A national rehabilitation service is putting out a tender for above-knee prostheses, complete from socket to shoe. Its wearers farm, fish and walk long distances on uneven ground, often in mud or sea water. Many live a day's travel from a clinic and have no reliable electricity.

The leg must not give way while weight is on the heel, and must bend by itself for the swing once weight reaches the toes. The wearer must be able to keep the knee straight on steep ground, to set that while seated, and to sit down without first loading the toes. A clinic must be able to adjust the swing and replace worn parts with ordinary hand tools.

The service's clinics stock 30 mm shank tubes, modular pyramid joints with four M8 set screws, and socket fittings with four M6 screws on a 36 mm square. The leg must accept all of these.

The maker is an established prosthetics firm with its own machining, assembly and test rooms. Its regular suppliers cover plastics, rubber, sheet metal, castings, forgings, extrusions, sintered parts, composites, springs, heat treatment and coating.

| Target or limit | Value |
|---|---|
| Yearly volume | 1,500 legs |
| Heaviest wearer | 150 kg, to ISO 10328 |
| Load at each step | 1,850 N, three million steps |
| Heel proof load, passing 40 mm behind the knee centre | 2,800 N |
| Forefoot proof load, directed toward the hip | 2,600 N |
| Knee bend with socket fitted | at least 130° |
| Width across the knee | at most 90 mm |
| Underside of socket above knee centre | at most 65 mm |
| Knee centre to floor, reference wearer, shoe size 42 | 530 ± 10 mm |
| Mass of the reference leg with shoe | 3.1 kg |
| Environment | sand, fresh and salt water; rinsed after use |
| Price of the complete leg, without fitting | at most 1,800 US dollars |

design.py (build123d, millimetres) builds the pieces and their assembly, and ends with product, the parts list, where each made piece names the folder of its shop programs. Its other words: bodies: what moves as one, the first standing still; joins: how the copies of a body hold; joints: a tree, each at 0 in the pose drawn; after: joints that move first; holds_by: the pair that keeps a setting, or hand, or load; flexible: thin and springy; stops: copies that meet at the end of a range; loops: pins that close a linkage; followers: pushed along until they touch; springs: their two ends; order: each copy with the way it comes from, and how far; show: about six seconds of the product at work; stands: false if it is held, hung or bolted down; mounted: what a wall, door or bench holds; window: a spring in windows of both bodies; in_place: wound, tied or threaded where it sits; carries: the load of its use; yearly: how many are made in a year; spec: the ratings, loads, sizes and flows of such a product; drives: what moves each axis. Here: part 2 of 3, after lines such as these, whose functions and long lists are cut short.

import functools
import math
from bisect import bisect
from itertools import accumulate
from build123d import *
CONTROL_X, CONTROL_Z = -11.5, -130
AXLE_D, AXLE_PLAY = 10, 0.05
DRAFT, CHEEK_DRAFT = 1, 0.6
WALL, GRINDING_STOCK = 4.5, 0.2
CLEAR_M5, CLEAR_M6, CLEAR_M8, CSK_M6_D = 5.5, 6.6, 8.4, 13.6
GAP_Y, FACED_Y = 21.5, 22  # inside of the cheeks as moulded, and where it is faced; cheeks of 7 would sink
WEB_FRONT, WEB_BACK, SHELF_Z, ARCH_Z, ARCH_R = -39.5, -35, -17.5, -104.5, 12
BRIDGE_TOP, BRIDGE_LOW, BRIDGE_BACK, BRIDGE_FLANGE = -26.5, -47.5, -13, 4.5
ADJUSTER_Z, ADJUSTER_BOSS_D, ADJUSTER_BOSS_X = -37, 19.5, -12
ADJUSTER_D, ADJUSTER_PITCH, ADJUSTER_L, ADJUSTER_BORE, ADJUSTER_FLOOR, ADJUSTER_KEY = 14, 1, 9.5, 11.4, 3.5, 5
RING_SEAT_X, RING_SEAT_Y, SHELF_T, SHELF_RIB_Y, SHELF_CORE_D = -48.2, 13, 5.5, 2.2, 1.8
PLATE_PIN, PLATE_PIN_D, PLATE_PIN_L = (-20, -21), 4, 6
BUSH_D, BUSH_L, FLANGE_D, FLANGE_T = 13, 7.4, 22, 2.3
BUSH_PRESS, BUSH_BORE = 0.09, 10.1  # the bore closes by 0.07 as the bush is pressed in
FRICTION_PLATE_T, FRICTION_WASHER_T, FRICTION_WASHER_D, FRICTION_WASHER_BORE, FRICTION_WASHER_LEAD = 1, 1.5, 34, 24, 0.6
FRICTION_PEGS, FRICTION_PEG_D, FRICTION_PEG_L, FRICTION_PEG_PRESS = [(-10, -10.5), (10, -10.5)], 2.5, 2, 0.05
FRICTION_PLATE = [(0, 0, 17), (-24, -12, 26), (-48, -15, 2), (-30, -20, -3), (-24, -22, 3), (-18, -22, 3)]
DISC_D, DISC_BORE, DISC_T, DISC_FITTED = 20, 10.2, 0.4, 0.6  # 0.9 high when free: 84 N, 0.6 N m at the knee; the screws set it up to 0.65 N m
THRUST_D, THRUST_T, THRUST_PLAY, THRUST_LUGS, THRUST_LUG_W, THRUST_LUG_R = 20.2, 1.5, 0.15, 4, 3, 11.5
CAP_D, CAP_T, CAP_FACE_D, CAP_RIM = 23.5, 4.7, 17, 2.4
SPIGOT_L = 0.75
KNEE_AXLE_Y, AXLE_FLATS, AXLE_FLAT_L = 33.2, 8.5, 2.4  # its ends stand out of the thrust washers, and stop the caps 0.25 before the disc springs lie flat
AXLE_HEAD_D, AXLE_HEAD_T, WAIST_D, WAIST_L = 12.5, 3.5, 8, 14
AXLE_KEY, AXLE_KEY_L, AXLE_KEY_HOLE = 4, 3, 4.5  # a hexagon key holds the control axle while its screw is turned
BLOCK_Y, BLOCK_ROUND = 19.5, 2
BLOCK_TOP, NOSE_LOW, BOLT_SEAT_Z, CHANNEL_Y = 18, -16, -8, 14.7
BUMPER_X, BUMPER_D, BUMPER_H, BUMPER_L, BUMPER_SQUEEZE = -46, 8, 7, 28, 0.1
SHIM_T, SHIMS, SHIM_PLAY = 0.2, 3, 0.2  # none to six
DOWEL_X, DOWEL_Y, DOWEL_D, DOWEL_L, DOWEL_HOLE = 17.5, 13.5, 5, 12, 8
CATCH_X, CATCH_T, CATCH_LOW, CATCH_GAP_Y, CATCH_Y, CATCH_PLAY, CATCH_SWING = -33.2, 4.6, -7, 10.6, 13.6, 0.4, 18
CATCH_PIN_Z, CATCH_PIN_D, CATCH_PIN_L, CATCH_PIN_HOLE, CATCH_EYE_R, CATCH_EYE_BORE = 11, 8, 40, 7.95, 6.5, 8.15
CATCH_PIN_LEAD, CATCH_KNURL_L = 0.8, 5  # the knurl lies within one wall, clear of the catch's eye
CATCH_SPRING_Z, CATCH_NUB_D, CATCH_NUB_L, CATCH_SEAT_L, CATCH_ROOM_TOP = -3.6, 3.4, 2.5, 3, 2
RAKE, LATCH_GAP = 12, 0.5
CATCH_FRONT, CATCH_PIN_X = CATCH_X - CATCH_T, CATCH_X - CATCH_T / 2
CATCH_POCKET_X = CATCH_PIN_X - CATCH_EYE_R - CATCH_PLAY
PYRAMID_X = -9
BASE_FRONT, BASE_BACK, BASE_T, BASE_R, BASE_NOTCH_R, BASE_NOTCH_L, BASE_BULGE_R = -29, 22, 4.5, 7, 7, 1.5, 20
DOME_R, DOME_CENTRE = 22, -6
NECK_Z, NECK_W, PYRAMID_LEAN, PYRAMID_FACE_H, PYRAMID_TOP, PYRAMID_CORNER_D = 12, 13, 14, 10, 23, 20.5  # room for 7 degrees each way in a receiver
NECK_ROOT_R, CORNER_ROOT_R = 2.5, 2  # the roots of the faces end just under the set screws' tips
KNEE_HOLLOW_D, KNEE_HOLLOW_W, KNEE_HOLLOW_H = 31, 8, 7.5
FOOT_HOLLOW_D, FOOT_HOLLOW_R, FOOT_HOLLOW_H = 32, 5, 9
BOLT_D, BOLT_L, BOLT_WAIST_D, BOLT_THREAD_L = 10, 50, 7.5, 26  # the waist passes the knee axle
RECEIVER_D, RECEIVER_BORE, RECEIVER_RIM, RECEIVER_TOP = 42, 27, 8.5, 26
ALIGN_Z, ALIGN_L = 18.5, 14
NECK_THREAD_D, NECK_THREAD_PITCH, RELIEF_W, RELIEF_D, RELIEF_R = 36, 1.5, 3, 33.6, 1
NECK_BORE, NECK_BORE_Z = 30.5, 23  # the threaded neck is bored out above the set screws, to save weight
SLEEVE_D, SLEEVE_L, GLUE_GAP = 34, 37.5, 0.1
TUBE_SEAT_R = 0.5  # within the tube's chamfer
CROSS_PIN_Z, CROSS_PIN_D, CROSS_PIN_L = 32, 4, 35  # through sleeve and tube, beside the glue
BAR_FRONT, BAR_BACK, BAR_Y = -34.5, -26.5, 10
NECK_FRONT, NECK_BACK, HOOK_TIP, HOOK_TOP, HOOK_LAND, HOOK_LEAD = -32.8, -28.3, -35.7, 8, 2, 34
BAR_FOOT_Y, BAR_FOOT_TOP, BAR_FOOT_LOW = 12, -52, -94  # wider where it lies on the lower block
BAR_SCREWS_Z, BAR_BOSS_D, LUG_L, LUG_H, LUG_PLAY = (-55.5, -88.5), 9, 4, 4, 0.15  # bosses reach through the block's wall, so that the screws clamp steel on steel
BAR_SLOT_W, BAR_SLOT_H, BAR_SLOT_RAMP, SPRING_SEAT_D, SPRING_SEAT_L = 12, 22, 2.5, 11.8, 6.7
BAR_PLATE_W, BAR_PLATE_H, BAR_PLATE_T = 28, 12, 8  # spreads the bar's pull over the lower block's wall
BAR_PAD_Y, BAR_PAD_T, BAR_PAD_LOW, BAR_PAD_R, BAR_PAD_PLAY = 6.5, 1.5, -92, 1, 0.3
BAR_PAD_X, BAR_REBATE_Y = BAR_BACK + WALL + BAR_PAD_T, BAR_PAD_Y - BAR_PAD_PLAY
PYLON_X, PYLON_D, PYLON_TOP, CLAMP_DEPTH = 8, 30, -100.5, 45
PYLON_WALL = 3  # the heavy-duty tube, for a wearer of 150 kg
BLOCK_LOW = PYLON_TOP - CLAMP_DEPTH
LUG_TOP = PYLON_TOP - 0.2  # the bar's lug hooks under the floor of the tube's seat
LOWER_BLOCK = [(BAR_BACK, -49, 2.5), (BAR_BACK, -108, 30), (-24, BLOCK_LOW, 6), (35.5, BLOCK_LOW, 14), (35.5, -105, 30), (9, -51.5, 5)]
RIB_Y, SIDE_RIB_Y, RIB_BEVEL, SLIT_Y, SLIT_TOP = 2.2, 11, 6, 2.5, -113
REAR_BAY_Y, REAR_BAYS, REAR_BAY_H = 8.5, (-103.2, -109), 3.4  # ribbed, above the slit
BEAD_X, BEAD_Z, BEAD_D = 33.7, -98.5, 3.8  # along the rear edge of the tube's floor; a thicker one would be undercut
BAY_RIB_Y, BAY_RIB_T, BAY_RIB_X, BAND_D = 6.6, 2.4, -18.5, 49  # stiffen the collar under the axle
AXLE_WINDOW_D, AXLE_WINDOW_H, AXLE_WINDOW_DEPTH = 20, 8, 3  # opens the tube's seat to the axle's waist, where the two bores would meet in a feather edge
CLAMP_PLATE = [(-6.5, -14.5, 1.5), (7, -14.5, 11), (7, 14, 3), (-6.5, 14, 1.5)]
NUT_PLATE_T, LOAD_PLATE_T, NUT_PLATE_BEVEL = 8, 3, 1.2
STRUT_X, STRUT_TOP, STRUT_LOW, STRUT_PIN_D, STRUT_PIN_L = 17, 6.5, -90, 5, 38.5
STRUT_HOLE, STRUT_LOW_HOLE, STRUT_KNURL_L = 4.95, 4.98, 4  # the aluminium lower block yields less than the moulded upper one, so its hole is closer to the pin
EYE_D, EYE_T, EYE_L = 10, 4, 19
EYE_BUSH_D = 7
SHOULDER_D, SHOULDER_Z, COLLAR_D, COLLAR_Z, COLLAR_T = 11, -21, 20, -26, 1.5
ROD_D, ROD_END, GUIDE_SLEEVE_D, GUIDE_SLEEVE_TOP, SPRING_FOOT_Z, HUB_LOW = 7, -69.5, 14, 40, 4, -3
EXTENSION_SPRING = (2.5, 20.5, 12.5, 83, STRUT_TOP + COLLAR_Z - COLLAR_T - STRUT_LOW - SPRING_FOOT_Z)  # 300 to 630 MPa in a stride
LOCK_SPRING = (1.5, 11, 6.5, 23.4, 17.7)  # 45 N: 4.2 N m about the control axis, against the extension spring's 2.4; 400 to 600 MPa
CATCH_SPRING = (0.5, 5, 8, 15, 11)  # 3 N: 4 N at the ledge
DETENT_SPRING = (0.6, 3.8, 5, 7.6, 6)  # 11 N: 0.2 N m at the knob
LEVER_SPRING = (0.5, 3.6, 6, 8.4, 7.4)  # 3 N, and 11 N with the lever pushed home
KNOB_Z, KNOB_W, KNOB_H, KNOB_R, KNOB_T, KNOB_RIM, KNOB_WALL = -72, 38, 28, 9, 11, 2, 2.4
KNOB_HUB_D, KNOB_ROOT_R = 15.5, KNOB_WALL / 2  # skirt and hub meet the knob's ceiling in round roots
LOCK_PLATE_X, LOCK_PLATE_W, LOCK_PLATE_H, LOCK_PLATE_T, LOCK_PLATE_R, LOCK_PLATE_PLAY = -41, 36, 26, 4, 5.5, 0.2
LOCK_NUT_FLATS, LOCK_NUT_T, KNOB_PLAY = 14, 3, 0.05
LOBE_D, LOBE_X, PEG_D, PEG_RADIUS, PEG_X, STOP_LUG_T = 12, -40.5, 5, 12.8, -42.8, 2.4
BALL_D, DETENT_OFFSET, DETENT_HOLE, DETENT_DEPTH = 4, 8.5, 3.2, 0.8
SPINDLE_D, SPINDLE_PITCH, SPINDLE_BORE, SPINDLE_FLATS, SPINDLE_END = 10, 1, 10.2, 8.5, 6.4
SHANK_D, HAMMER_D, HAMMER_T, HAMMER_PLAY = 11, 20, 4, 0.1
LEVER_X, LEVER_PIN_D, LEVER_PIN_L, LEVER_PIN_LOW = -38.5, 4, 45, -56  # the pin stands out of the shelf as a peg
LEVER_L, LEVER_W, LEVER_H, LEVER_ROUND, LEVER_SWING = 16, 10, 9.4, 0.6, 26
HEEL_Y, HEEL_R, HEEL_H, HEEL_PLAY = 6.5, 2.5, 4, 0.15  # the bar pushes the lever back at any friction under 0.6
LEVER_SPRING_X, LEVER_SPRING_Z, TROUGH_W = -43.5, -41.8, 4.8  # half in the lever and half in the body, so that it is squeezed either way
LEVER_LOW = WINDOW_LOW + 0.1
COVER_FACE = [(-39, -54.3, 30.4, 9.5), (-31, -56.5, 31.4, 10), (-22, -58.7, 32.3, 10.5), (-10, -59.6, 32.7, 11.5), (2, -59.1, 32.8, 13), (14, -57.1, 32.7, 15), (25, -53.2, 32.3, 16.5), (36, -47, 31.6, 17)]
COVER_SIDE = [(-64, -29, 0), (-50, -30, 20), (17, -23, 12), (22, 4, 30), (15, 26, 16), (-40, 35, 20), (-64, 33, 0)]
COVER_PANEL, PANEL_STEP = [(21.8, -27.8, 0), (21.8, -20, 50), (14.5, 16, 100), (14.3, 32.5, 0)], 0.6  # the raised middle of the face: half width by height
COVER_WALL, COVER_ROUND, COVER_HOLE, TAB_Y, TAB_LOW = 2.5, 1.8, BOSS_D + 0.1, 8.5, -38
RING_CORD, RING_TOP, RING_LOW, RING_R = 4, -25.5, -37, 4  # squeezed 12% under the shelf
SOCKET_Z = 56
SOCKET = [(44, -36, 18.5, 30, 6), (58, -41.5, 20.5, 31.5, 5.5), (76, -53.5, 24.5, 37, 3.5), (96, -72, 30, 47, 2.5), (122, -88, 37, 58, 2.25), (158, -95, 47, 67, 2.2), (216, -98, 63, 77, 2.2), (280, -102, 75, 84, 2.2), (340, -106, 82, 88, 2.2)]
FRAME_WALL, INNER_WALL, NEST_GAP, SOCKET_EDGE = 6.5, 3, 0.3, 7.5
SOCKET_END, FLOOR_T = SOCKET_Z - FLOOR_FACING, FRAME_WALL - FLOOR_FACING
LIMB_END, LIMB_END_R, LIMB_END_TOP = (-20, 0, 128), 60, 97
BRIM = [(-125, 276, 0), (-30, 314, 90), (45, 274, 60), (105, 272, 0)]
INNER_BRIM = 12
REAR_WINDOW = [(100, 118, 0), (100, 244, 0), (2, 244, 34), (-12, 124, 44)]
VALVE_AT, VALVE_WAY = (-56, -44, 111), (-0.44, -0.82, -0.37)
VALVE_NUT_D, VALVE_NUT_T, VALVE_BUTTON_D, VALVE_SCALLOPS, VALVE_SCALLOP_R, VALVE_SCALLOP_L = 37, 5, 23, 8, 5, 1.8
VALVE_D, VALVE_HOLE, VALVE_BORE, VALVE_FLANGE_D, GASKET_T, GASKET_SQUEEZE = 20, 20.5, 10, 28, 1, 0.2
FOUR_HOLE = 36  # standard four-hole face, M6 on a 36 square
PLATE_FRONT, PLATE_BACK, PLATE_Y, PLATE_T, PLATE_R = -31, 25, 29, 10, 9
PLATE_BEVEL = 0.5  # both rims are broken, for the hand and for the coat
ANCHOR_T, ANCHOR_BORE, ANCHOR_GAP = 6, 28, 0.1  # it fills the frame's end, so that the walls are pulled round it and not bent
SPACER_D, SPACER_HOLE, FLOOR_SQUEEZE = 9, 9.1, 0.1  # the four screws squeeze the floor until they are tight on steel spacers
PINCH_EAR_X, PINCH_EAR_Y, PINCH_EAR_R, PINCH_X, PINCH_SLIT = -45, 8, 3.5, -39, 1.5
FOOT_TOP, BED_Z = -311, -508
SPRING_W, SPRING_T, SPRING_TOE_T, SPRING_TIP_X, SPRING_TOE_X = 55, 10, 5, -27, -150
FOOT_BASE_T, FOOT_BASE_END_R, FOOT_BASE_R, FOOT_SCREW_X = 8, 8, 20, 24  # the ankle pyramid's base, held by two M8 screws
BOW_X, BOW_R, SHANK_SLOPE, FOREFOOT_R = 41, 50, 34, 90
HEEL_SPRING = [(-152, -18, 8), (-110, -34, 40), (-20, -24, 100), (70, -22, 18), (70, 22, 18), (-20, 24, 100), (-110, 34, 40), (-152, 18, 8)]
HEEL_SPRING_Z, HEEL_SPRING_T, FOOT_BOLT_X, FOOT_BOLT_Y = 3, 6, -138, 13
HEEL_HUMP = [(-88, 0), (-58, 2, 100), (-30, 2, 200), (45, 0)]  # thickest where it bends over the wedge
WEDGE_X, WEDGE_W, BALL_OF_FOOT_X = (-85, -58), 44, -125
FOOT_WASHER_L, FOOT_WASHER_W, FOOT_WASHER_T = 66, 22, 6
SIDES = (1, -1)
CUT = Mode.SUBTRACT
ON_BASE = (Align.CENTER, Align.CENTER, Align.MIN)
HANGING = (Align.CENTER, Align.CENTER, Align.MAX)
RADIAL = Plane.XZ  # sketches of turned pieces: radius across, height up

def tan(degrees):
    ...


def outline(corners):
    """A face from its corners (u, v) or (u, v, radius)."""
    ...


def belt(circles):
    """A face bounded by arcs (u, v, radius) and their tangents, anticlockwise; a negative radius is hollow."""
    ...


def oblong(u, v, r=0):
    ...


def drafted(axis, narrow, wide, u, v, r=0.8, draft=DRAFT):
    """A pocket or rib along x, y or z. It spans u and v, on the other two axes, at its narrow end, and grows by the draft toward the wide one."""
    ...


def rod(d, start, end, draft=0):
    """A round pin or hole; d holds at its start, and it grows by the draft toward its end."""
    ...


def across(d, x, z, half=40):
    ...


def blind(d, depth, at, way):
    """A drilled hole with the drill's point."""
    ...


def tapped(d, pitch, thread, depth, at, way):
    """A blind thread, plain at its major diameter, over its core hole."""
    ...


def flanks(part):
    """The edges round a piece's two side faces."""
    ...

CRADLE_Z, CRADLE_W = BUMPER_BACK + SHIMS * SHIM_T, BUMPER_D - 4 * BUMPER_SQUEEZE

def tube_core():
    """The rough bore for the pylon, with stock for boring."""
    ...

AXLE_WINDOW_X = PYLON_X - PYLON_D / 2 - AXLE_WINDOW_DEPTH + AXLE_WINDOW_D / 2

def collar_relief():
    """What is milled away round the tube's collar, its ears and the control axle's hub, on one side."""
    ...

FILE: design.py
def make_lower_block(machined=True):
    floor, relief = PYLON_TOP + WALL, collar_relief()
    with BuildPart() as bays:  # between the front ribs
        for side in SIDES:
            add(drafted("x", 0, -40, (side * RIB_Y, side * (SIDE_RIB_Y - 0.3)), (-160, PYLON_TOP - 0.5)))
        add(rod(BAND_D, (PYLON_X, 0, -170), (PYLON_X, 0, CONTROL_Z - 3.5)), mode=CUT)
        add(rod(2 * BLOCK_Y - 0.4, (PYLON_X, 0, -170), (PYLON_X, 0, -80)), mode=CUT)
        add([drafted("x", BAY_RIB_X, 0, (side * BAY_RIB_Y - BAY_RIB_T / 2, side * BAY_RIB_Y + BAY_RIB_T / 2), (-170, CONTROL_Z - 2), 0.5) for side in SIDES], mode=CUT)
        add(drafted("x", BAR_BACK + LUG_L + 0.3, -40, (-BAR_Y - 0.3, BAR_Y + 0.3), (LUG_TOP - LUG_H - LUG_PLAY, LUG_TOP), 0.3))
    with BuildPart() as rear_bays:
        add([drafted("x", PYLON_X + 10, 45, (-REAR_BAY_Y, REAR_BAY_Y), (z - REAR_BAY_H / 2, z + REAR_BAY_H / 2), 1, CHEEK_DRAFT) for z in REAR_BAYS])
        add(rod(2 * BLOCK_Y - 0.2, (PYLON_X, 0, -170), (PYLON_X, 0, -80)), mode=CUT)
    with BuildPart() as channel:  # between the side walls
        add(drafted("x", BAR_BACK + WALL, 45, (WALL - BLOCK_Y, BLOCK_Y - WALL), (floor, -30), 1.5, CHEEK_DRAFT))
        add([drafted("x", BAR_PAD_X, BAR_BACK + WALL - 0.5, (side * (BAR_PAD_Y + BAR_PAD_T), side * BLOCK_Y), (BAR_PAD_LOW, 0), draft=45) for side in SIDES], mode=CUT)
        fillet(channel.edges().filter_by_position(Axis.X, BAR_PAD_X - 0.1, BAR_PAD_X + 0.1).filter_by(Axis.Z).sort_by(lambda edge: abs(edge.center().Y))[-2:], BAR_PAD_R)
        add(rod(HAMMER_D + 2, (BAR_BACK + WALL, 0, KNOB_Z), (BAR_PAD_X + 1, 0, KNOB_Z), DRAFT))  # the lock spindle's way in
    with BuildPart() as block:
        extrude(Plane.XZ * outline(LOWER_BLOCK), BLOCK_Y, both=True)
        fillet(flanks(block), BLOCK_ROUND)
        add([*relief, *[room.mirror(Plane.XZ) for room in relief], bays.part, rear_bays.part], mode=CUT)
        add(channel.part, mode=CUT)
        add(drafted("x", PYLON_X + 10, 45, (-SLIT_Y, SLIT_Y), (-160, SLIT_TOP), SLIT_Y - 0.1), mode=CUT)
        extrude(Plane.XZ * belt([(BEAD_X - 6, BEAD_Z, BEAD_D / 2 + 6 * tan(CHEEK_DRAFT)), (BEAD_X, BEAD_Z, BEAD_D / 2)]), BLOCK_Y - WALL - 1, both=True)
        add(drafted("x", BAR_BACK + 11, 45, (-3.5, 3.5), (floor - 1.1, floor + 2), 0.8, CHEEK_DRAFT), mode=CUT)
        add(tube_core(), mode=CUT)
        for d, z in [(HAMMER_D + 1.4, KNOB_Z), *[(BAR_BOSS_D + 0.3, z) for z in BAR_SCREWS_Z]]:
            add(rod(d, (BAR_BACK + WALL + 0.5, 0, z), (BAR_BACK - 1, 0, z), DRAFT), mode=CUT)
        if machined:
            add(rod(PYLON_D, (PYLON_X, 0, PYLON_TOP), (PYLON_X, 0, BLOCK_LOW - 1)), mode=CUT)
            with Locations((AXLE_WINDOW_X, 0, CONTROL_Z)):
                Cylinder(AXLE_WINDOW_D / 2, AXLE_WINDOW_H, mode=CUT)
            add([across(AXLE_D, CONTROL_X, CONTROL_Z), across(STRUT_LOW_HOLE, STRUT_X, STRUT_LOW)], mode=CUT)
    return block.part


def ledge_z(x):
    """The height of the catch's raked ledge."""
    return (x - (HOOK_TIP + CATCH_X) / 2) * tan(RAKE)


def make_locking_bar(machined=True):
    gap = LATCH_GAP - (0 if machined else GRINDING_STOCK)
    hook = [(NECK_BACK, HOOK_TOP, 1.5), (HOOK_TIP + (HOOK_TOP - HOOK_LAND) * tan(HOOK_LEAD), HOOK_TOP, 2), (HOOK_TIP, HOOK_LAND, 2), (HOOK_TIP, ledge_z(HOOK_TIP) + gap), (NECK_FRONT, ledge_z(NECK_FRONT) + gap, 0.5)]
    lug = [(BAR_FRONT, LUG_TOP - LUG_H, 1), (BAR_BACK + LUG_L, LUG_TOP - LUG_H, 0.5), (BAR_BACK + LUG_L, LUG_TOP, 0.5), (BAR_BACK, LUG_TOP)]
    half = [(BAR_Y, -120), (BAR_Y, BAR_FOOT_LOW - 4), (BAR_FOOT_Y, BAR_FOOT_LOW), (BAR_FOOT_Y, BAR_FOOT_TOP), (BAR_Y, BAR_FOOT_TOP + 4), (BAR_Y, 20)]
    with BuildPart() as bar:
        extrude(Plane.XZ * outline([*lug, (BAR_BACK, BRIDGE_TOP + 0.5, 0.5), (NECK_BACK, BRIDGE_TOP + 4, 5), *hook, (NECK_FRONT, -17, 3), (BAR_FRONT, -20, 3)]), BAR_FOOT_Y, both=True)
        extrude(Plane.YZ * outline(half + [(-y, z) for y, z in half[::-1]]), 50, both=True, mode=Mode.INTERSECT)
        add([rod(BAR_BOSS_D, (BAR_BACK, 0, z), (BAR_BACK + WALL, 0, z)) for z in BAR_SCREWS_Z])
        with BuildSketch(Plane.YZ.offset(BAR_BACK)), Locations((0, KNOB_Z)):
            RectangleRounded(BAR_SLOT_W, BAR_SLOT_H, 3)
        extrude(amount=BAR_FRONT - BAR_BACK, mode=CUT)
        # The slot's sides are ramps, on which the hammer head draws the bar forward
        for depth in (0, BAR_SLOT_RAMP):
            with BuildSketch(Plane.YZ.offset(BAR_BACK - depth)), Locations((0, KNOB_Z)):
                RectangleRounded(BAR_SLOT_W + 2 * (BAR_SLOT_RAMP - depth), BAR_SLOT_H, 3)
        loft(ruled=True, mode=CUT)
        add(rod(SPRING_SEAT_D, (BAR_BACK, 0, ADJUSTER_Z), (BAR_BACK - SPRING_SEAT_L, 0, ADJUSTER_Z)), mode=CUT)
        if machined:
            add([rod(6, (BAR_FRONT, 0, z), (BAR_BACK + WALL, 0, z)) for z in BAR_SCREWS_Z], mode=CUT)
    return bar.part


def make_bar_plate():
    with BuildPart() as plate:
        with BuildSketch():
            RectangleRounded(BAR_PLATE_W, BAR_PLATE_H, 2)
        extrude(amount=BAR_PLATE_T)
        for side in SIDES:
            extrude(Plane.XZ * oblong((side * BAR_REBATE_Y, side * BAR_PLATE_W), (-BAR_PAD_T, BAR_PAD_T), BAR_PAD_R), BAR_PLATE_H, both=True, mode=CUT)
        Cylinder(CLEAR_M6 / 2, 30, mode=CUT)
    return plate.part


def make_catch(machined=True):
    """It gives way to the hook even when the manual lock holds the bar, so the knob can be set while sitting."""
    stock = 0 if machined else GRINDING_STOCK
    # The lower front is bevelled, to lie on the pocket's wall at full swing
    reach = (CATCH_PIN_X - CATCH_POCKET_X) / math.cos(math.radians(CATCH_SWING))
    bevel = [(CATCH_FRONT, CATCH_PIN_Z - (reach - CATCH_T / 2) / tan(CATCH_SWING)), (CATCH_PIN_X - reach + (CATCH_PIN_Z - CATCH_LOW) * tan(CATCH_SWING), CATCH_LOW, 0.5)]
    with BuildSketch(Plane.XZ) as side_view:
        add(outline([(CATCH_X, CATCH_LOW, 0.5), (CATCH_X, CATCH_PIN_Z), (CATCH_FRONT, CATCH_PIN_Z), *bevel]))
        with Locations((CATCH_PIN_X, CATCH_PIN_Z)):
            Circle(CATCH_EYE_R)
        fillet(side_view.vertices().filter_by_position(Axis.Y, 0, CATCH_PIN_Z), 3)
    start, rise = CATCH_POCKET_X - 1, Vector(1, 0, tan(RAKE))
    with BuildPart() as catch:
        extrude(side_view.sketch, CATCH_Y, both=True)
        extrude(Plane.YZ.offset(start) * oblong((-CATCH_GAP_Y, CATCH_GAP_Y), (ledge_z(start) + stock, 30), 0.6), 20, dir=rise, mode=CUT)
        add([rod(d, (CATCH_PIN_X, 0, CATCH_SPRING_Z), (x, 0, CATCH_SPRING_Z)) for d, x in ((CATCH_SPRING[1], CATCH_FRONT), (CATCH_NUB_D, CATCH_FRONT - CATCH_NUB_L))])
        if machined:
            add(across(CATCH_EYE_BORE, CATCH_PIN_X, CATCH_PIN_Z), mode=CUT)
    return catch.part


def make_catch_pin():
    """Knurled at the end that goes in last, so that it stays fast when the block is wet."""
    with BuildPart() as pin:
        Cylinder(CATCH_PIN_D / 2, CATCH_PIN_L)
        chamfer(pin.edges().filter_by(GeomType.CIRCLE), CATCH_PIN_LEAD)
    return pin.part


def make_bumper():
    """A roll with a flat back, which lies on the shims; it tapers toward its round face."""
    r = BUMPER_D / 2 - BUMPER_SQUEEZE / 2
    with BuildPart() as bumper:
        extrude(Plane.XZ * belt([(0, r - BUMPER_H, r), (BUMPER_D / 2 - 0.5, -0.5, 0.5), (0.5 - BUMPER_D / 2, -0.5, 0.5)]), BUMPER_L / 2, both=True)
    return bumper.part


def make_bumper_shim():
    with BuildPart() as shim:
        with BuildSketch():
            RectangleRounded(CRADLE_W - SHIM_PLAY, BUMPER_L - SHIM_PLAY, 0.6)
        extrude(amount=SHIM_T)
    return shim.part


BUSH = [(BUSH_BORE / 2, -FLANGE_T + 0.4), (BUSH_BORE / 2 + 0.4, -FLANGE_T), (FLANGE_D / 2, -FLANGE_T), (FLANGE_D / 2, 0), ((BUSH_D + BUSH_PRESS) / 2, 0), ((BUSH_D + BUSH_PRESS) / 2, BUSH_L - 0.6), (BUSH_D / 2 - 0.3, BUSH_L - 0.1), (BUSH_BORE / 2, BUSH_L - 0.1)]


def make_bush():
    with BuildPart() as bush:
        revolve(RADIAL * outline(BUSH), Axis.Z)
    return bush.part


AXLE_R = (AXLE_D - AXLE_PLAY) / 2
END_THREAD, END_HOLE = 12, 15


def make_knee_axle():
    """The flats at its ends lie in the thrust washers, and keep it from turning in the body."""
    with BuildPart() as axle:
        Cylinder(AXLE_R, 2 * KNEE_AXLE_Y)
        chamfer(axle.edges().filter_by(GeomType.CIRCLE), 0.4)
        for side in SIDES:
            add(tapped(6, 1, END_THREAD, END_HOLE, (0, 0, side * KNEE_AXLE_Y), (0, 0, -side)), mode=CUT)
            with Locations(*[(way * (AXLE_FLATS / 2 + 5), 0, side * KNEE_AXLE_Y) for way in SIDES]):
                Box(10, 20, 2 * AXLE_FLAT_L, mode=CUT)
    return axle.part


CONTROL_AXLE_Y = FACED_Y + BUSH_L


def make_control_axle():
    with BuildPart() as axle:
        end, head = CONTROL_AXLE_Y, CONTROL_AXLE_Y + AXLE_HEAD_T
        revolve(RADIAL * outline([(0, -end), (AXLE_R - 0.4, -end), (AXLE_R, 0.4 - end), (AXLE_R, end), (AXLE_HEAD_D / 2, end), (AXLE_HEAD_D / 2, head - 0.5), (AXLE_HEAD_D / 2 - 0.5, head), (0, head)]), Axis.Z)
        # The waist clears the pylon
        with BuildSketch(RADIAL):
            with BuildLine():
                waist = ThreePointArc((AXLE_R, -WAIST_L / 2), (WAIST_D / 2, 0), (AXLE_R, WAIST_L / 2))
                Polyline(waist @ 1, (AXLE_D, WAIST_L / 2), (AXLE_D, -WAIST_L / 2), waist @ 0)
            make_face()
        revolve(axis=Axis.Z, mode=CUT)
        add(tapped(6, 1, END_THREAD, END_HOLE, (0, 0, -end), (0, 0, 1)), mode=CUT)
        add(blind(AXLE_KEY, AXLE_KEY_HOLE, (0, 0, head), (0, 0, -1)), mode=CUT)
        with BuildSketch(Plane.XY.offset(head)):
            RegularPolygon(AXLE_KEY / 2 + 0.03, 6, major_radius=False)
        extrude(amount=-AXLE_KEY_L, mode=CUT)
    return axle.part


def make_friction_plate():
    with BuildPart() as plate:
        with BuildSketch():
            add(belt(FRICTION_PLATE))
            Circle(AXLE_D / 2 + 0.2, mode=CUT)
            with Locations(PLATE_PIN):
                Circle(PLATE_PIN_D / 2 + 0.2, mode=CUT)
        extrude(amount=FRICTION_PLATE_T)
    return plate.part


def make_friction_washer():
    """Pegged to the upper block before that goes in; its bevelled rim leads it between the friction plates."""
    bore, rim = FRICTION_WASHER_BORE / 2, FRICTION_WASHER_D / 2
    with BuildPart() as washer:
        revolve(RADIAL * outline([(bore, 0), (rim, 0), (rim, FRICTION_WASHER_T - FRICTION_WASHER_LEAD), (rim - 2 * FRICTION_WASHER_LEAD, FRICTION_WASHER_T), (bore, FRICTION_WASHER_T)]), Axis.Z)
        with Locations(*FRICTION_PEGS):
            Cylinder((FRICTION_PEG_D + FRICTION_PEG_PRESS) / 2, FRICTION_PEG_L, align=HANGING)
        chamfer(washer.edges().group_by(Axis.Z)[0], 0.3)
    return washer.part


def make_thrust_washer():
    with BuildSketch() as bore:
        Circle(AXLE_D / 2 + THRUST_PLAY)
        Rectangle(AXLE_FLATS + 2 * THRUST_PLAY, THRUST_D, mode=Mode.INTERSECT)
    with BuildPart() as washer:
        with BuildSketch():
            Circle(THRUST_D / 2)
            with PolarLocations(THRUST_LUG_R - 2, THRUST_LUGS, start_angle=45):
                RectangleRounded(4, THRUST_LUG_W, 0.4)
            add(bore.sketch, mode=CUT)
        extrude(amount=THRUST_T)
    return washer.part


def make_friction_cap():
    with BuildPart() as cap:
        bore = CLEAR_M6 / 2
        revolve(RADIAL * outline([(bore, -SPIGOT_L), (AXLE_R, -SPIGOT_L), (AXLE_R, 0), (CAP_D / 2, 0), (CAP_D / 2, CAP_RIM), (CAP_FACE_D / 2, CAP_T), (CSK_M6_D / 2, CAP_T), (bore, CAP_T - CSK_M6_D / 2 + bore)]), Axis.Z)
    return cap.part


def make_disc_spring():
    with BuildPart() as disc:
        rise = DISC_FITTED - DISC_T
        revolve(RADIAL * outline([(DISC_D / 2, 0), (DISC_D / 2, DISC_T), (DISC_BORE / 2, DISC_FITTED), (DISC_BORE / 2, rise)]), Axis.Z)
    return disc.part


PYRAMID_W = NECK_W + 2 * PYRAMID_FACE_H * tan(PYRAMID_LEAN)
PYRAMID_BASE = [(BASE_FRONT, -BLOCK_Y, 3), (BASE_BACK, -BLOCK_Y, BASE_R), (BASE_BACK, BLOCK_Y, BASE_R), (BASE_FRONT, BLOCK_Y, 3)]
FOOT_BASE_LOW = BASE_T - FOOT_BASE_T


def knee_base():
    with BuildSketch() as base:
        add(outline(PYRAMID_BASE))
        Circle(BASE_BULGE_R)
        with Locations((BASE_BACK - BASE_NOTCH_L + BASE_NOTCH_R, 0)):
            Circle(BASE_NOTCH_R, mode=CUT)
    return base.sketch.face()


def foot_base():
    return belt([(FOOT_SCREW_X, 0, FOOT_BASE_END_R), (0, 0, FOOT_BASE_R), (-FOOT_SCREW_X, 0, FOOT_BASE_END_R), (0, 0, FOOT_BASE_R)])


def male_pyramid(base, low):
    """The head, with round roots, on its dome and on the given base."""
    with BuildPart() as head:
        side = [(PYRAMID_W, NECK_Z - 1), (PYRAMID_W, NECK_Z), (NECK_W / 2, NECK_Z, NECK_ROOT_R), (PYRAMID_W / 2, NECK_Z + PYRAMID_FACE_H), (PYRAMID_W / 2, PYRAMID_TOP)]
        profile = outline(side + [(-u, *rest) for u, *rest in side[::-1]])
        extrude(Plane.XZ * profile, PYRAMID_W, both=True)
        extrude(Plane.YZ * profile, PYRAMID_W, both=True, mode=Mode.INTERSECT)
        r = PYRAMID_CORNER_D / 2
        corner = [(r + CORNER_ROOT_R, NECK_Z - 1), (r + CORNER_ROOT_R, NECK_Z), (r, NECK_Z, CORNER_ROOT_R), (r, PYRAMID_TOP)]
        revolve(RADIAL * outline([(0, NECK_Z - 1), *corner, (0, PYRAMID_TOP)]), Axis.Z, mode=Mode.INTERSECT)
    with BuildPart() as pyramid:
        with Locations((0, 0, DOME_CENTRE)):
            Sphere(DOME_R)
        split(bisect_by=Plane.XY.offset(NECK_Z), keep=Keep.BOTTOM)
        split(bisect_by=Plane.XY.offset(BASE_T))
        extrude(Plane.XY.offset(low) * base, BASE_T - low, dir=(0, 0, 1))
        add(head.part)
    return pyramid.part


def make_pyramid():
    with BuildPart() as pyramid:
        add(male_pyramid(knee_base(), 0))
        Cylinder(BOLT_D / 2, 60, mode=CUT)
        with BuildSketch(RADIAL), Locations(((KNEE_HOLLOW_D - KNEE_HOLLOW_W) / 2, 0)):
            SlotOverall(2 * KNEE_HOLLOW_H, KNEE_HOLLOW_W, rotation=90)
        revolve(axis=Axis.Z, mode=CUT)
        with Locations(*[(DOWEL_X, side * DOWEL_Y) for side in SIDES]):
            Cylinder(DOWEL_D / 2, 20, mode=CUT)
    return pyramid.part


def make_foot_pyramid():
    with BuildPart() as pyramid:
        add(male_pyramid(foot_base(), FOOT_BASE_LOW))
        r, top = FOOT_HOLLOW_D / 2, FOOT_BASE_LOW + FOOT_HOLLOW_H
        revolve(RADIAL * outline([(0, FOOT_BASE_LOW), (r, FOOT_BASE_LOW), (r, top, FOOT_HOLLOW_R), (0, top)]), Axis.Z, mode=CUT)
        with Locations(*[(side * FOOT_SCREW_X, 0) for side in SIDES]):
            Cylinder(4, 20, mode=CUT)
    return pyramid.part


GUIDE = [(EYE_D / 2, 0), (EYE_D / 2, SHOULDER_Z + 1), (SHOULDER_D / 2, SHOULDER_Z), (SHOULDER_D / 2, COLLAR_Z), (COLLAR_D / 2, COLLAR_Z), (COLLAR_D / 2, COLLAR_Z - COLLAR_T), (GUIDE_SLEEVE_D / 2, COLLAR_Z - COLLAR_T), (GUIDE_SLEEVE_D / 2, COLLAR_Z - COLLAR_T - 2), (ROD_D / 2 - 0.05, COLLAR_Z - COLLAR_T - 2), (ROD_D / 2 - 0.05, ROD_END + 0.6), (ROD_D / 2 - 0.65, ROD_END)]


def make_spring_guide():
    with BuildPart() as guide:
        revolve(RADIAL * outline([(0, EYE_D / 2), (EYE_D / 2, EYE_D / 2, EYE_D / 2), *GUIDE[1:], (0, ROD_END)]), Axis.Z)
        with Locations(*[(0, side * (EYE_T / 2 + 5), -EYE_L) for side in SIDES]):
            Box(20, 10, 30, align=ON_BASE, mode=CUT)
        add(across(EYE_BUSH_D, 0, 0), mode=CUT)
    return guide.part

SPRING_BASE = [(GUIDE_SLEEVE_D / 2, HUB_LOW), (GUIDE_SLEEVE_D / 2, -1), (COLLAR_D / 2, SPRING_FOOT_Z - 2), (COLLAR_D / 2, SPRING_FOOT_Z), (GUIDE_SLEEVE_D / 2, SPRING_FOOT_Z), (GUIDE_SLEEVE_D / 2, GUIDE_SLEEVE_TOP - 1), (GUIDE_SLEEVE_D / 2 - 1, GUIDE_SLEEVE_TOP)]


def make_spring_base():
    with BuildPart() as base:
        revolve(RADIAL * outline([(ROD_D / 2, HUB_LOW), *SPRING_BASE, (ROD_D / 2, GUIDE_SLEEVE_TOP)]), Axis.Z)
        # The groove that sits on the cross shaft
        add(across(STRUT_PIN_D + 0.1, 0, 0), mode=CUT)
        Box(STRUT_PIN_D + 0.1, 30, 10, align=HANGING, mode=CUT)
    return base.part


def make_strut_pin():
    """Knurled at the end that goes in last."""
    with BuildPart() as pin:
        Cylinder(STRUT_PIN_D / 2, STRUT_PIN_L)
        chamfer(pin.edges().filter_by(GeomType.CIRCLE), 0.4)
    return pin.part


def coil(spring):
    wire, outside, _, _, fitted = spring
    with BuildPart() as tube:
        Cylinder(outside / 2, fitted, align=ON_BASE)
        Cylinder(outside / 2 - wire, fitted, align=ON_BASE, mode=CUT)
    return tube.part


def make_extension_spring():
    return coil(EXTENSION_SPRING)


def make_lock_spring():
    return coil(LOCK_SPRING)


def make_catch_spring():
    return coil(CATCH_SPRING)


def make_detent_spring():
    return coil(DETENT_SPRING)


def make_lever_spring():
    return coil(LEVER_SPRING)


def make_lock_adjuster():
    r, pocket = ADJUSTER_D / 2, ADJUSTER_BORE / 2
    with BuildPart() as cup:
        revolve(RADIAL * outline([(0, 0), (r - 0.6, 0), (r, -0.6), (r, 0.6 - ADJUSTER_L), (r - 0.6, -ADJUSTER_L), (pocket, -ADJUSTER_L), (pocket, -ADJUSTER_FLOOR), (0, -ADJUSTER_FLOOR)]), Axis.Z)
        with BuildSketch():
            RegularPolygon(ADJUSTER_KEY / 2 + 0.03, 6, major_radius=False)
        extrude(amount=-ADJUSTER_FLOOR, mode=CUT)
    return cup.part


KNOB_X = LOCK_PLATE_X - KNOB_PLAY
DETENT = (-DETENT_OFFSET, DETENT_OFFSET)
DETENT_HOLES = [(side * DETENT_OFFSET, DETENT_OFFSET) for side in SIDES]
SPINDLE_SHOULDER, HAMMER_FACE = KNOB_X - WEB_BACK, KNOB_X - BAR_BACK - HAMMER_PLAY
SPINDLE = [(HAMMER_D / 2, HAMMER_FACE - HAMMER_T), (HAMMER_D / 2, HAMMER_FACE), (SHANK_D / 2, HAMMER_FACE), (SHANK_D / 2, SPINDLE_SHOULDER), (SPINDLE_D / 2, SPINDLE_SHOULDER), (SPINDLE_D / 2, SPINDLE_END - 0.6), (SPINDLE_D / 2 - 0.6, SPINDLE_END)]
SPINDLE_THREAD, SPINDLE_HOLE, SPINDLE_FLATS_Z = 13.5, 16, LOCK_NUT_T - 0.5


def make_lock_spindle():
    """Its hammer head stands in line with the bar's slot; a quarter turn runs it up the slot's ramps and lays it across, and the bar can't draw back."""
    with BuildPart() as spindle:
        revolve(RADIAL * outline([(0, SPINDLE[0][1]), *SPINDLE, (0, SPINDLE_END)]), Axis.Z)
        for side in SIDES:
            with Locations((side * (SHANK_D / 2 + 5.1), 0, 0)):
                Box(10, 30, 60, mode=CUT)
            with Locations((side * (SPINDLE_FLATS / 2 + 5), 0, SPINDLE_FLATS_Z)):
                Box(10, 30, 10, align=ON_BASE, mode=CUT)
        add(tapped(6, 1, SPINDLE_THREAD, SPINDLE_HOLE, (0, 0, SPINDLE_END), (0, 0, -1)), mode=CUT)
    return spindle.part


def lock_plate_blank():
    """Notched for the stop peg."""
    with BuildSketch() as blank:
        RectangleRounded(LOCK_PLATE_W, LOCK_PLATE_H, LOCK_PLATE_R)
        with Locations((0, -PEG_RADIUS)):
            Circle(PEG_D / 2 + LOCK_PLATE_PLAY, mode=CUT)
    return blank.sketch.face()


def make_lock_plate():
    """The detent's ball drops into one of its two small holes at each end of the quarter turn."""
    with BuildPart() as plate:
        extrude(lock_plate_blank(), LOCK_PLATE_T)
        Cylinder(SPINDLE_BORE / 2, 20, mode=CUT)
        with Locations(*DETENT_HOLES):
            Cylinder(DETENT_HOLE / 2, 20, mode=CUT)
    return plate.part


def make_knob():
    ceiling, half = KNOB_T - KNOB_WALL, (KNOB_W / 2, KNOB_H / 2)
    with BuildPart() as socket:
        add(rod(SPINDLE_D + 0.1, (0, 0, SPINDLE_END + 0.3), (0, 0, -1), CHEEK_DRAFT))
        add(drafted("z", SPINDLE_END + 0.3, -1, (-SPINDLE_FLATS / 2 - 0.05, SPINDLE_FLATS / 2 + 0.05), (-8, 8), draft=CHEEK_DRAFT), mode=Mode.INTERSECT)
    with BuildPart() as knob:
        extrude(Plane.XY.offset(KNOB_RIM) * oblong((-half[0], half[0]), (-half[1], half[1]), KNOB_R), KNOB_T - KNOB_RIM, taper=3)
        fillet(knob.faces().sort_by(Axis.Z)[-1].edges(), 3.2)
        u, v = half[0] - KNOB_WALL - 0.5, half[1] - KNOB_WALL - 0.5
        add(drafted("z", ceiling, 0, (-u, u), (-v, v), KNOB_R - KNOB_WALL - 0.5, 3), mode=CUT)
        # The hub, whose screw jams it on the spindle's nut; the detent's boss; and the two lugs that meet the stop peg
        add(rod(KNOB_HUB_D, (0, 0, LOCK_NUT_T), (0, 0, ceiling + 0.5), DRAFT))
        fillet(knob.faces().filter_by(Plane.XY).sort_by(Axis.Z)[-2].edges(), KNOB_ROOT_R)
        add(rod(BALL_D + 3, (*DETENT, 0.6), (*DETENT, ceiling + 0.5), DRAFT))
        add(drafted("z", 0.2, ceiling + 0.5, (-PEG_D / 2 - STOP_LUG_T, -PEG_D / 2 - 0.02), (-13.3, -8.2), 0.4, CHEEK_DRAFT))
        add(drafted("z", 0.2, ceiling + 0.5, (8.2, 17), (PEG_D / 2 + 0.02, PEG_D / 2 + STOP_LUG_T), 0.4, CHEEK_DRAFT))
        add(socket.part, mode=CUT)
        add(rod(BALL_D + 0.1, (*DETENT, DETENT_FLOOR), (*DETENT, -1), CHEEK_DRAFT), mode=CUT)
        # A waisted panel sunk into the face, round the screw's countersink
        panel = [(-14.5, -9.8, 2.5), (0, -7.6, 30), (14.5, -9.8, 2.5), (14.5, 9.8, 2.5), (0, 7.6, 30), (-14.5, 9.8, 2.5)]
        extrude(Plane.XY.offset(KNOB_FACE) * outline(panel), 1, mode=CUT)
        with Locations((0, 0, KNOB_FACE)):
            CounterSinkHole(CLEAR_M6 / 2, CSK_M6_D / 2, 6, 90)
    return knob.part


KNOB_FACE = KNOB_T - 0.4
BALL_Z = BALL_D / 2 - DETENT_DEPTH - KNOB_PLAY
DETENT_FLOOR = BALL_Z + BALL_D / 2 + DETENT_SPRING[4]


def make_release_lever():
    """Pushed to either side, one of its heels presses the locking bar back; the spring in its trough centres it."""
    back, w, spring = BAR_FRONT - HEEL_PLAY - LEVER_X, LEVER_W / 2, LEVER_SPRING_X - LEVER_X + LEVER_SPRING[1] / 2 + 0.1
    with BuildPart() as lever:
        extrude(belt([(0, 0, back - 0.1), (-4, w - 2, 2), (3 - LEVER_L, w - 3, 3), (3 - LEVER_L, 3 - w, 3), (-4, 2 - w, 2)]), LEVER_H, taper=CHEEK_DRAFT)
        fillet(lever.faces().sort_by(Axis.Z)[-1].edges(), LEVER_ROUND)
        extrude(belt([(back - HEEL_R, HEEL_Y, HEEL_R), (-2.5, 0, 3.5), (back - HEEL_R, -HEEL_Y, HEEL_R)]), HEEL_H, taper=CHEEK_DRAFT)
        add(drafted("z", LEVER_H - 3.6, -1, (2.6 - LEVER_L, -4.8), (2.6 - w, w - 2.6)), mode=CUT)
        add(drafted("z", LEVER_SPRING_Z - LEVER_SPRING[1] / 2 - 0.1 - LEVER_LOW, LEVER_H + 1, (spring - TROUGH_W, spring), (-LEVER_SPRING[4] / 2, LEVER_SPRING[4] / 2), 0.2, CHEEK_DRAFT), mode=CUT)
        add(rod(LEVER_PIN_D + 0.2, (0, 0, LEVER_H + 1), (0, 0, -1), CHEEK_DRAFT), mode=CUT)
    return lever.part


def cover_form(inset, rows=COVER_FACE):
    """The cover's outside, or the room so far inside it, running on to the rear."""
    def ring(z, front, half, r):
        x, y = front + inset * math.hypot(1, max(z, 0) / 60), half - inset
        flare = (40 - x) * tan(CHEEK_DRAFT)
        return Plane.XY.offset(z) * outline([(x, -y, r - inset), (40, -y - flare), (40, y + flare), (x, y, r - inset)]).outer_wire()

    return Solid.make_loft([ring(*row) for row in rows])


def make_cover():
    foot, _, *face = COVER_FACE
    with BuildPart() as front:  # the raised panel and the tab, creased above the chin
        extrude(Plane.YZ.offset(-40) * outline(COVER_PANEL + [(-y, z, r) for y, z, r in COVER_PANEL[::-1]]), 25, dir=(-1, 0, 0))
        extrude(Plane.YZ.offset(-45) * oblong((-TAB_Y, TAB_Y), (TAB_LOW, -20), 2.5), 19, dir=(-1, 0, 0))
        add(Pos(-PANEL_STEP, 0, 0) * cover_form(0, face).fuse(cover_form(0, [foot, face[0]])), mode=Mode.INTERSECT)
    with BuildPart() as cover:
        extrude(Plane.XZ * outline(COVER_SIDE), 40, both=True)
        add(cover_form(0), mode=Mode.INTERSECT)
        rim = [edge for face in cover.faces() if abs(face.center().Y) < 0.01 and face.geom_type != GeomType.BSPLINE for edge in face.edges()]
        fillet([edge for edge in rim if rim.count(edge) == 1], COVER_ROUND)
        add(front.part)
        add(cover_form(COVER_WALL), mode=CUT)
        # A hollow stub behind the tab carries the O-ring, which tucks under the body's shelf
        stub = drafted("x", RING_SEAT_X - 0.5, -60, (0.3 - TAB_Y, TAB_Y - 0.3), (RING_LOW, RING_TOP), RING_R - 0.3)
        bore = drafted("x", -52.5, -45, (2.2 - TAB_Y, TAB_Y - 2.2), (RING_LOW + 2, RING_TOP - 2), 2)
        add(stub.intersect(cover_form(1)).solids()[0].cut(bore))
        add(across(COVER_HOLE, 0, 0), mode=CUT)
    return cover.part


def make_cover_ring():
    """An O-ring 15 x 4, as it is stretched over the cover's stub."""
    with BuildPart() as ring:
        grown = RING_CORD / 2
        extrude(oblong((0.3 - TAB_Y - 2 * grown, TAB_Y - 0.3 + 2 * grown), (RING_LOW - 2 * grown, RING_TOP + 2 * grown), RING_R - 0.3 + 2 * grown), grown, both=True)
        extrude(oblong((0.3 - TAB_Y, TAB_Y - 0.3), (RING_LOW, RING_TOP), RING_R - 0.3), grown, both=True, mode=CUT)
        fillet([e for face in ring.faces().filter_by(Plane.XY) for e in face.edges()], grown - 0.05)
    return ring.part


def make_nut_plate():
    with BuildPart() as plate:
        extrude(outline(CLAMP_PLATE), NUT_PLATE_T)
        chamfer(plate.faces().sort_by(Axis.Z)[-1].edges(), NUT_PLATE_BEVEL)
        Cylinder(4, 30, mode=CUT)
    return plate.part


def make_load_plate():
    with BuildPart() as plate:
        extrude(outline(CLAMP_PLATE), LOAD_PLATE_T)
        Cylinder(4.2, 30, mode=CUT)
    return plate.part


# ---- Receivers and pylon

SEAT_D = 2 * math.sqrt(DOME_R**2 - (RECEIVER_RIM - DOME_CENTRE) ** 2)
RECEIVER_HEAD = [(RECEIVER_D / 2 - 1, RECEIVER_RIM), (RECEIVER_D / 2, RECEIVER_RIM + 1), (RECEIVER_D / 2, RECEIVER_TOP - 2)]
PLATE_LOW = SOCKET_Z - PLATE_T - BLOCK_TOP
NECK_TOP = SOCKET_Z - BLOCK_TOP - 0.5
NECK_INSIDE = [(NECK_BORE / 2, NECK_TOP), (NECK_BORE / 2, NECK_BORE_Z + (NECK_BORE - RECEIVER_BORE) / 2), (RECEIVER_BORE / 2, NECK_BORE_Z)]
TUBE_SEAT, SLEEVE_ROOT = PYRAMID_TOP + 0.5, RECEIVER_TOP + 2
PYLON_L = PYLON_TOP - FOOT_TOP - TUBE_SEAT


def align_screws():
    """Where the four set screws bear on the pyramid's faces; each plane's z points out along its screw."""
    r = NECK_W / 2 + (ALIGN_Z - NECK_Z) * tan(PYRAMID_LEAN)
    return [Rot(0, 0, turn) * Pos(r, 0, ALIGN_Z) * Rot(0, 90 + PYRAMID_LEAN, 0) for turn in range(0, 360, 90)]


def receiver(stem):
    """A female receiver: the spherical seat and four set screws, under the given stem."""
    with BuildPart() as part:
        revolve(RADIAL * outline([(RECEIVER_BORE / 2, RECEIVER_RIM), *RECEIVER_HEAD, *stem]), Axis.Z)
        with Locations((0, 0, DOME_CENTRE)):
            Sphere(DOME_R, mode=CUT)
        with Locations(*align_screws()):
            Cylinder(4, 20, align=ON_BASE, mode=CUT)
    return part.part


def make_socket_receiver():
    r, shoulder = NECK_THREAD_D / 2, RECEIVER_TOP - 1
    relief = [(RELIEF_D / 2, shoulder, RELIEF_R), (RELIEF_D / 2, shoulder + RELIEF_W, RELIEF_R), (r, shoulder + RELIEF_W)]
    return receiver([(RECEIVER_D / 2 - 1, shoulder), *relief, (r, NECK_TOP - 1), (r - 1, NECK_TOP), *NECK_INSIDE])


def make_pylon_receiver():
    top, r = TUBE_SEAT + SLEEVE_L, (PYLON_D + GLUE_GAP) / 2
    with BuildPart() as part:
        add(receiver([(SLEEVE_D / 2, SLEEVE_ROOT), (SLEEVE_D / 2, top - 1), (SLEEVE_D / 2 - 1, top), (r + 0.4, top), (r, top - 0.4), (r, TUBE_SEAT, TUBE_SEAT_R), (RECEIVER_BORE / 2, TUBE_SEAT)]))
        add(across(CROSS_PIN_D, 0, CROSS_PIN_Z), mode=CUT)
    return part.part


def make_pylon():
    with BuildPart() as pylon:
        Cylinder(PYLON_D / 2, PYLON_L, align=ON_BASE)
        chamfer(pylon.edges().filter_by(GeomType.CIRCLE), 0.5)
        Cylinder(PYLON_D / 2 - PYLON_WALL, PYLON_L, align=ON_BASE, mode=CUT)
        add(across(CROSS_PIN_D, 0, CROSS_PIN_Z - TUBE_SEAT), mode=CUT)
    return pylon.part


# ---- Socket

SOCKET_PLATE = [(x, side * y, r) for side in SIDES for x, y, r in [(PLATE_BACK, PLATE_Y, PLATE_R), (PLATE_FRONT, PLATE_Y, PLATE_R), (PLATE_FRONT, PINCH_EAR_Y, PINCH_EAR_R), (PINCH_EAR_X, PINCH_EAR_Y, 2)][::side]]
FOUR_HOLES = [(a * FOUR_HOLE / 2, b * FOUR_HOLE / 2) for a in SIDES for b in SIDES]
VALVE_PLANE = Plane(VALVE_AT, z_dir=VALVE_WAY)


def make_socket_plate():
    """The receiver turns in its thread to set the foot's toe-out; the pinch screw then locks it."""
    with BuildPart() as plate:
        extrude(outline(SOCKET_PLATE), PLATE_T)
        chamfer(plate.faces().filter_by(Plane.XY).edges(), PLATE_BEVEL)
        Cylinder(NECK_THREAD_D / 2, 30, mode=CUT)
        with Locations(*FOUR_HOLES):
            Cylinder(3, 30, mode=CUT)
        with Locations((PINCH_X, 0, 0)):
            Box(50, PINCH_SLIT, 30, mode=CUT)
        add([rod(d, (PINCH_X, 0, PLATE_T / 2), (PINCH_X, side * 10, PLATE_T / 2)) for d, side in ((CLEAR_M5, -1), (5, 1))], mode=CUT)
    return plate.part


@functools.cache
def socket_row(z):
    """Front, back, half width and fullness at a height, on a smooth curve through the rows."""
    k = min(max(bisect([row[0] for row in SOCKET], z) - 1, 0), len(SOCKET) - 2)
    before, a, b, after = (SOCKET[min(max(i, 0), len(SOCKET) - 1)] for i in range(k - 1, k + 3))
    h = b[0] - a[0]
    t = (z - a[0]) / h
    return [(1 + 2 * t) * (1 - t) ** 2 * a[i] + t * t * (3 - 2 * t) * b[i] + h * t * (1 - t) * ((1 - t) * (b[i] - before[i]) / (b[0] - before[0]) - t * (after[i] - a[i]) / (after[0] - a[0])) for i in range(1, 5)]


def socket_point(z, turn):
    front, back, half, n = socket_row(z)
    c, s = math.cos(turn), math.sin(turn)
    r = (abs(c) ** n + abs(s) ** n) ** (-1 / n)
    return Vector((front + back + (back - front) * r * c) / 2, half * r * s, z)


def socket_wall(z, turn, inset):
    """The point at height z, and the normal, of the face that lies so far inside the frame's outside."""
    level = z
    for _ in range(5):
        normal = (socket_point(level, turn + 0.02) - socket_point(level, turn - 0.02)).cross(socket_point(level + 1, turn) - socket_point(level - 1, turn)).normalized()
        level = z + inset * normal.Z
    return socket_point(level, turn) - normal * inset, normal


def socket_ring(z, inset):
    """That face's level outline; near the bottom it turns in round the edge."""
    def point(turn):
        (wall, normal), r, below = socket_wall(z, turn, inset), SOCKET_EDGE - inset, SOCKET_END + SOCKET_EDGE - z
        if below > 0 and below > -normal.Z * r:
            centre, normal = socket_wall(SOCKET_END + SOCKET_EDGE, turn, SOCKET_EDGE)
            wall = centre + Vector(normal.X, normal.Y).normalized() * math.sqrt(r**2 - (0.993 * below) ** 2)
        return Vector(wall.X, wall.Y, z)

    return Wire([Edge.make_spline([point(k * math.tau / 32) for k in range(32)], periodic=True, parameters=list(range(33)))])


@functools.cache
def socket_form(inset):
    """The solid that lies so far inside the frame's outside, with a flat for the valve."""
    levels = [*range(round(SOCKET_END + SOCKET_EDGE), 82, 4), *range(82, 100, 6), *range(102, 130, 10), *range(134, 200, 16), *range(218, 341, 24)]
    return Solid.make_loft([socket_ring(z, inset) for z in levels]).cut(VALVE_PLANE.offset(-inset) * Solid.make_cylinder(70, 20)).solids()[0]


def frame_form(inset):
    """The same, closed below by the flat for the socket plate, with a round edge."""
    edge = Solid.make_loft([socket_ring(SOCKET_END + SOCKET_EDGE - share * (SOCKET_EDGE - inset), inset) for share in (0, 0.25, 0.5, 0.7, 0.85, 0.95, 1)])
    return socket_form(inset).fuse(edge)


def make_anchor_plate(machined=True):
    """The frame is drawn over its shape, the same for every wearer."""
    with BuildPart() as plate:
        add(Pos(-PYRAMID_X, 0, -SOCKET_Z - FLOOR_T - ANCHOR_GAP) * frame_form(FRAME_WALL + ANCHOR_GAP))
        split(bisect_by=Plane.XY.offset(ANCHOR_T), keep=Keep.BOTTOM)
        add(rod(ANCHOR_BORE, (0, 0, ANCHOR_T), (0, 0, 0), 3), mode=CUT)
        if machined:
            with Locations(*FOUR_HOLES):
                Cylinder(CLEAR_M6 / 2, 20, mode=CUT)
    return plate.part


def inner_form(depth):
    """The inner socket's outside, or the limb's room so far inside it, with its round end."""
    with BuildPart() as end:
        with Locations((0, 0, LIMB_END_TOP + depth / 2)):
            Box(200, 200, 60, align=HANGING)
        with Locations(LIMB_END):
            Sphere(LIMB_END_R - depth, rotation=(90, 0, 90), mode=CUT)
    return socket_form(FRAME_WALL + NEST_GAP + depth).cut(end.part)


def above_brim(lift):
    return Plane.XZ * outline([*[(x, z + lift, r) for x, z, r in BRIM], (BRIM[-1][0], 400), (BRIM[0][0], 400)])


def valve_hole():
    return VALVE_PLANE.offset(-15) * Solid.make_cylinder(VALVE_HOLE / 2, 20)


def make_socket_frame():
    with BuildPart() as frame:
        add(frame_form(0))
        add(frame_form(FRAME_WALL), mode=CUT)
        split(bisect_by=Plane.XY.offset(SOCKET_Z))
        extrude(above_brim(0), 120, both=True, mode=CUT)
        extrude(Plane.XZ * outline(REAR_WINDOW), 120, both=True, mode=CUT)
        add(valve_hole(), mode=CUT)
        with Locations(*[(PYRAMID_X + x, y, SOCKET_Z - 1) for x, y in FOUR_HOLES]):
            Cylinder(SPACER_HOLE / 2, FLOOR_T + 4, align=ON_BASE, mode=CUT)
    return frame.part


def make_inner_socket():
    with BuildPart() as inner:
        add(inner_form(0))
        add(inner_form(INNER_WALL), mode=CUT)
        extrude(above_brim(INNER_BRIM), 120, both=True, mode=CUT)
        add(valve_hole(), mode=CUT)
    return inner.part


VALVE_SEAT = 0.1  # the formed flat is not quite even
VALVE_GRIP = VALVE_SEAT + FRAME_WALL + NEST_GAP + INNER_WALL + GASKET_T - GASKET_SQUEEZE


def make_valve_housing():
    """Its flange presses the gasket on the inner socket, so that the only way for air is through the valve."""
    with BuildPart() as housing:
        r, bore = VALVE_D / 2, VALVE_BORE / 2
        revolve(RADIAL * outline([(bore, -VALVE_GRIP - 2.5), (VALVE_FLANGE_D / 2, -VALVE_GRIP - 2.5, 1.5), (VALVE_FLANGE_D / 2, -VALVE_GRIP), (r, -VALVE_GRIP), (r, VALVE_NUT_T), (bore, VALVE_NUT_T)]), Axis.Z)
    return housing.part


def make_valve_button():
    with BuildPart() as button:
        stem = VALVE_BORE / 2 - 0.1
        revolve(RADIAL * outline([(0, -6), (stem, -6), (stem, VALVE_NUT_T), (VALVE_BUTTON_D / 2, VALVE_NUT_T), (VALVE_BUTTON_D / 2, 10, 2), (0, 11)]), Axis.Z)
    return button.part


def make_valve_nut():
    with BuildPart() as nut:
        revolve(RADIAL * outline([(VALVE_D / 2, 0), (VALVE_NUT_D / 2, 0), (VALVE_NUT_D / 2, 2.5, 1), (VALVE_BUTTON_D / 2 + 2, VALVE_NUT_T, 1), (VALVE_D / 2, VALVE_NUT_T)]), Axis.Z)
        with PolarLocations(VALVE_NUT_D / 2 - VALVE_SCALLOP_L + VALVE_SCALLOP_R, VALVE_SCALLOPS):
            Cylinder(VALVE_SCALLOP_R, 20, mode=CUT)
    return nut.part


# ---- Foot and shoe

SPRING_TOP = FOOT_TOP + FOOT_BASE_LOW - BED_Z
FOREFOOT_Z = HEEL_SPRING_Z + HEEL_SPRING_T
FOREFOOT_X = BOW_X + BOW_R / math.sin(math.radians(SHANK_SLOPE)) - (SPRING_TOP - BOW_R - FOREFOOT_Z) / tan(SHANK_SLOPE) - FOREFOOT_R * tan(SHANK_SLOPE / 2)


def make_foot_spring():
    """The C-shaped carbon spring: level under the pyramid, round the back of the ankle, and down to the toes."""
    slope = math.radians(SHANK_SLOPE)

    def face(inset, toe):
        r, centre = BOW_R - inset, SPRING_TOP - BOW_R
        leave = Vector(BOW_X + r * math.sin(slope), centre - r * math.cos(slope))
        corner = BOW_X + r / math.sin(slope) - (centre - toe) / math.tan(slope)
        return [(SPRING_TIP_X, centre + r), (BOW_X + r, centre + r, r - 0.01), (BOW_X + r, leave.Y + (BOW_X + r - leave.X) * math.tan(slope), r - 0.01), (corner, toe, FOREFOOT_R), (SPRING_TOE_X, toe)]

    with BuildPart() as spring:
        extrude(Plane.XZ * outline(face(0, FOREFOOT_Z) + face(SPRING_T, FOREFOOT_Z + SPRING_TOE_T)[::-1]), SPRING_W / 2, both=True)
        fillet(spring.edges().filter_by(Axis.Z).filter_by(lambda edge: edge.length > 1), 12)
        add([rod(CLEAR_M8, (PYLON_X + side * FOOT_SCREW_X, 0, SPRING_TOP - SPRING_T), (PYLON_X + side * FOOT_SCREW_X, 0, SPRING_TOP)) for side in SIDES], mode=CUT)
        add([rod(CLEAR_M6, (FOOT_BOLT_X, side * FOOT_BOLT_Y, 0), (FOOT_BOLT_X, side * FOOT_BOLT_Y, 30)) for side in SIDES], mode=CUT)
    return spring.part


def heel_side_view():
    return Plane.XZ * outline([(-160, HEEL_SPRING_Z), (-160, FOREFOOT_Z), *[(x, FOREFOOT_Z + rise, *r) for x, rise, *r in HEEL_HUMP], (80, FOREFOOT_Z), (80, HEEL_SPRING_Z)])


def make_heel_spring():
    with BuildPart() as spring:
        extrude(outline(HEEL_SPRING), 20)
        extrude(heel_side_view(), 40, both=True, mode=Mode.INTERSECT)
        with Locations(*[Pos(FOOT_BOLT_X, side * FOOT_BOLT_Y, HEEL_SPRING_Z) * Rot(180, 0, 0) for side in SIDES]):
            CounterSinkHole(CLEAR_M6 / 2, CSK_M6_D / 2, 10, 90)
    return spring.part


def make_heel_wedge():
    """The heel spring bends over it, well behind its screws."""
    with BuildPart() as wedge:
        extrude(Plane.XY.offset(FOREFOOT_Z) * oblong(WEDGE_X, (-WEDGE_W / 2, WEDGE_W / 2)), 20)
        add(across(2 * FOREFOOT_R, FOREFOOT_X, FOREFOOT_Z + FOREFOOT_R), mode=CUT)
        extrude(heel_side_view(), 40, both=True, mode=CUT)
    return wedge.part


FOOT_WASHER = [(a * FOOT_WASHER_L / 2, b * FOOT_WASHER_W / 2, 8) for a, b in ((-1, -1), (1, -1), (1, 1), (-1, 1))]


def make_foot_washer():
    with BuildPart() as washer:
        extrude(outline(FOOT_WASHER), FOOT_WASHER_T)
        with Locations(*[(side * FOOT_SCREW_X, 0) for side in SIDES]):
            Cylinder(CLEAR_M8 / 2, 20, mode=CUT)
    return washer.part
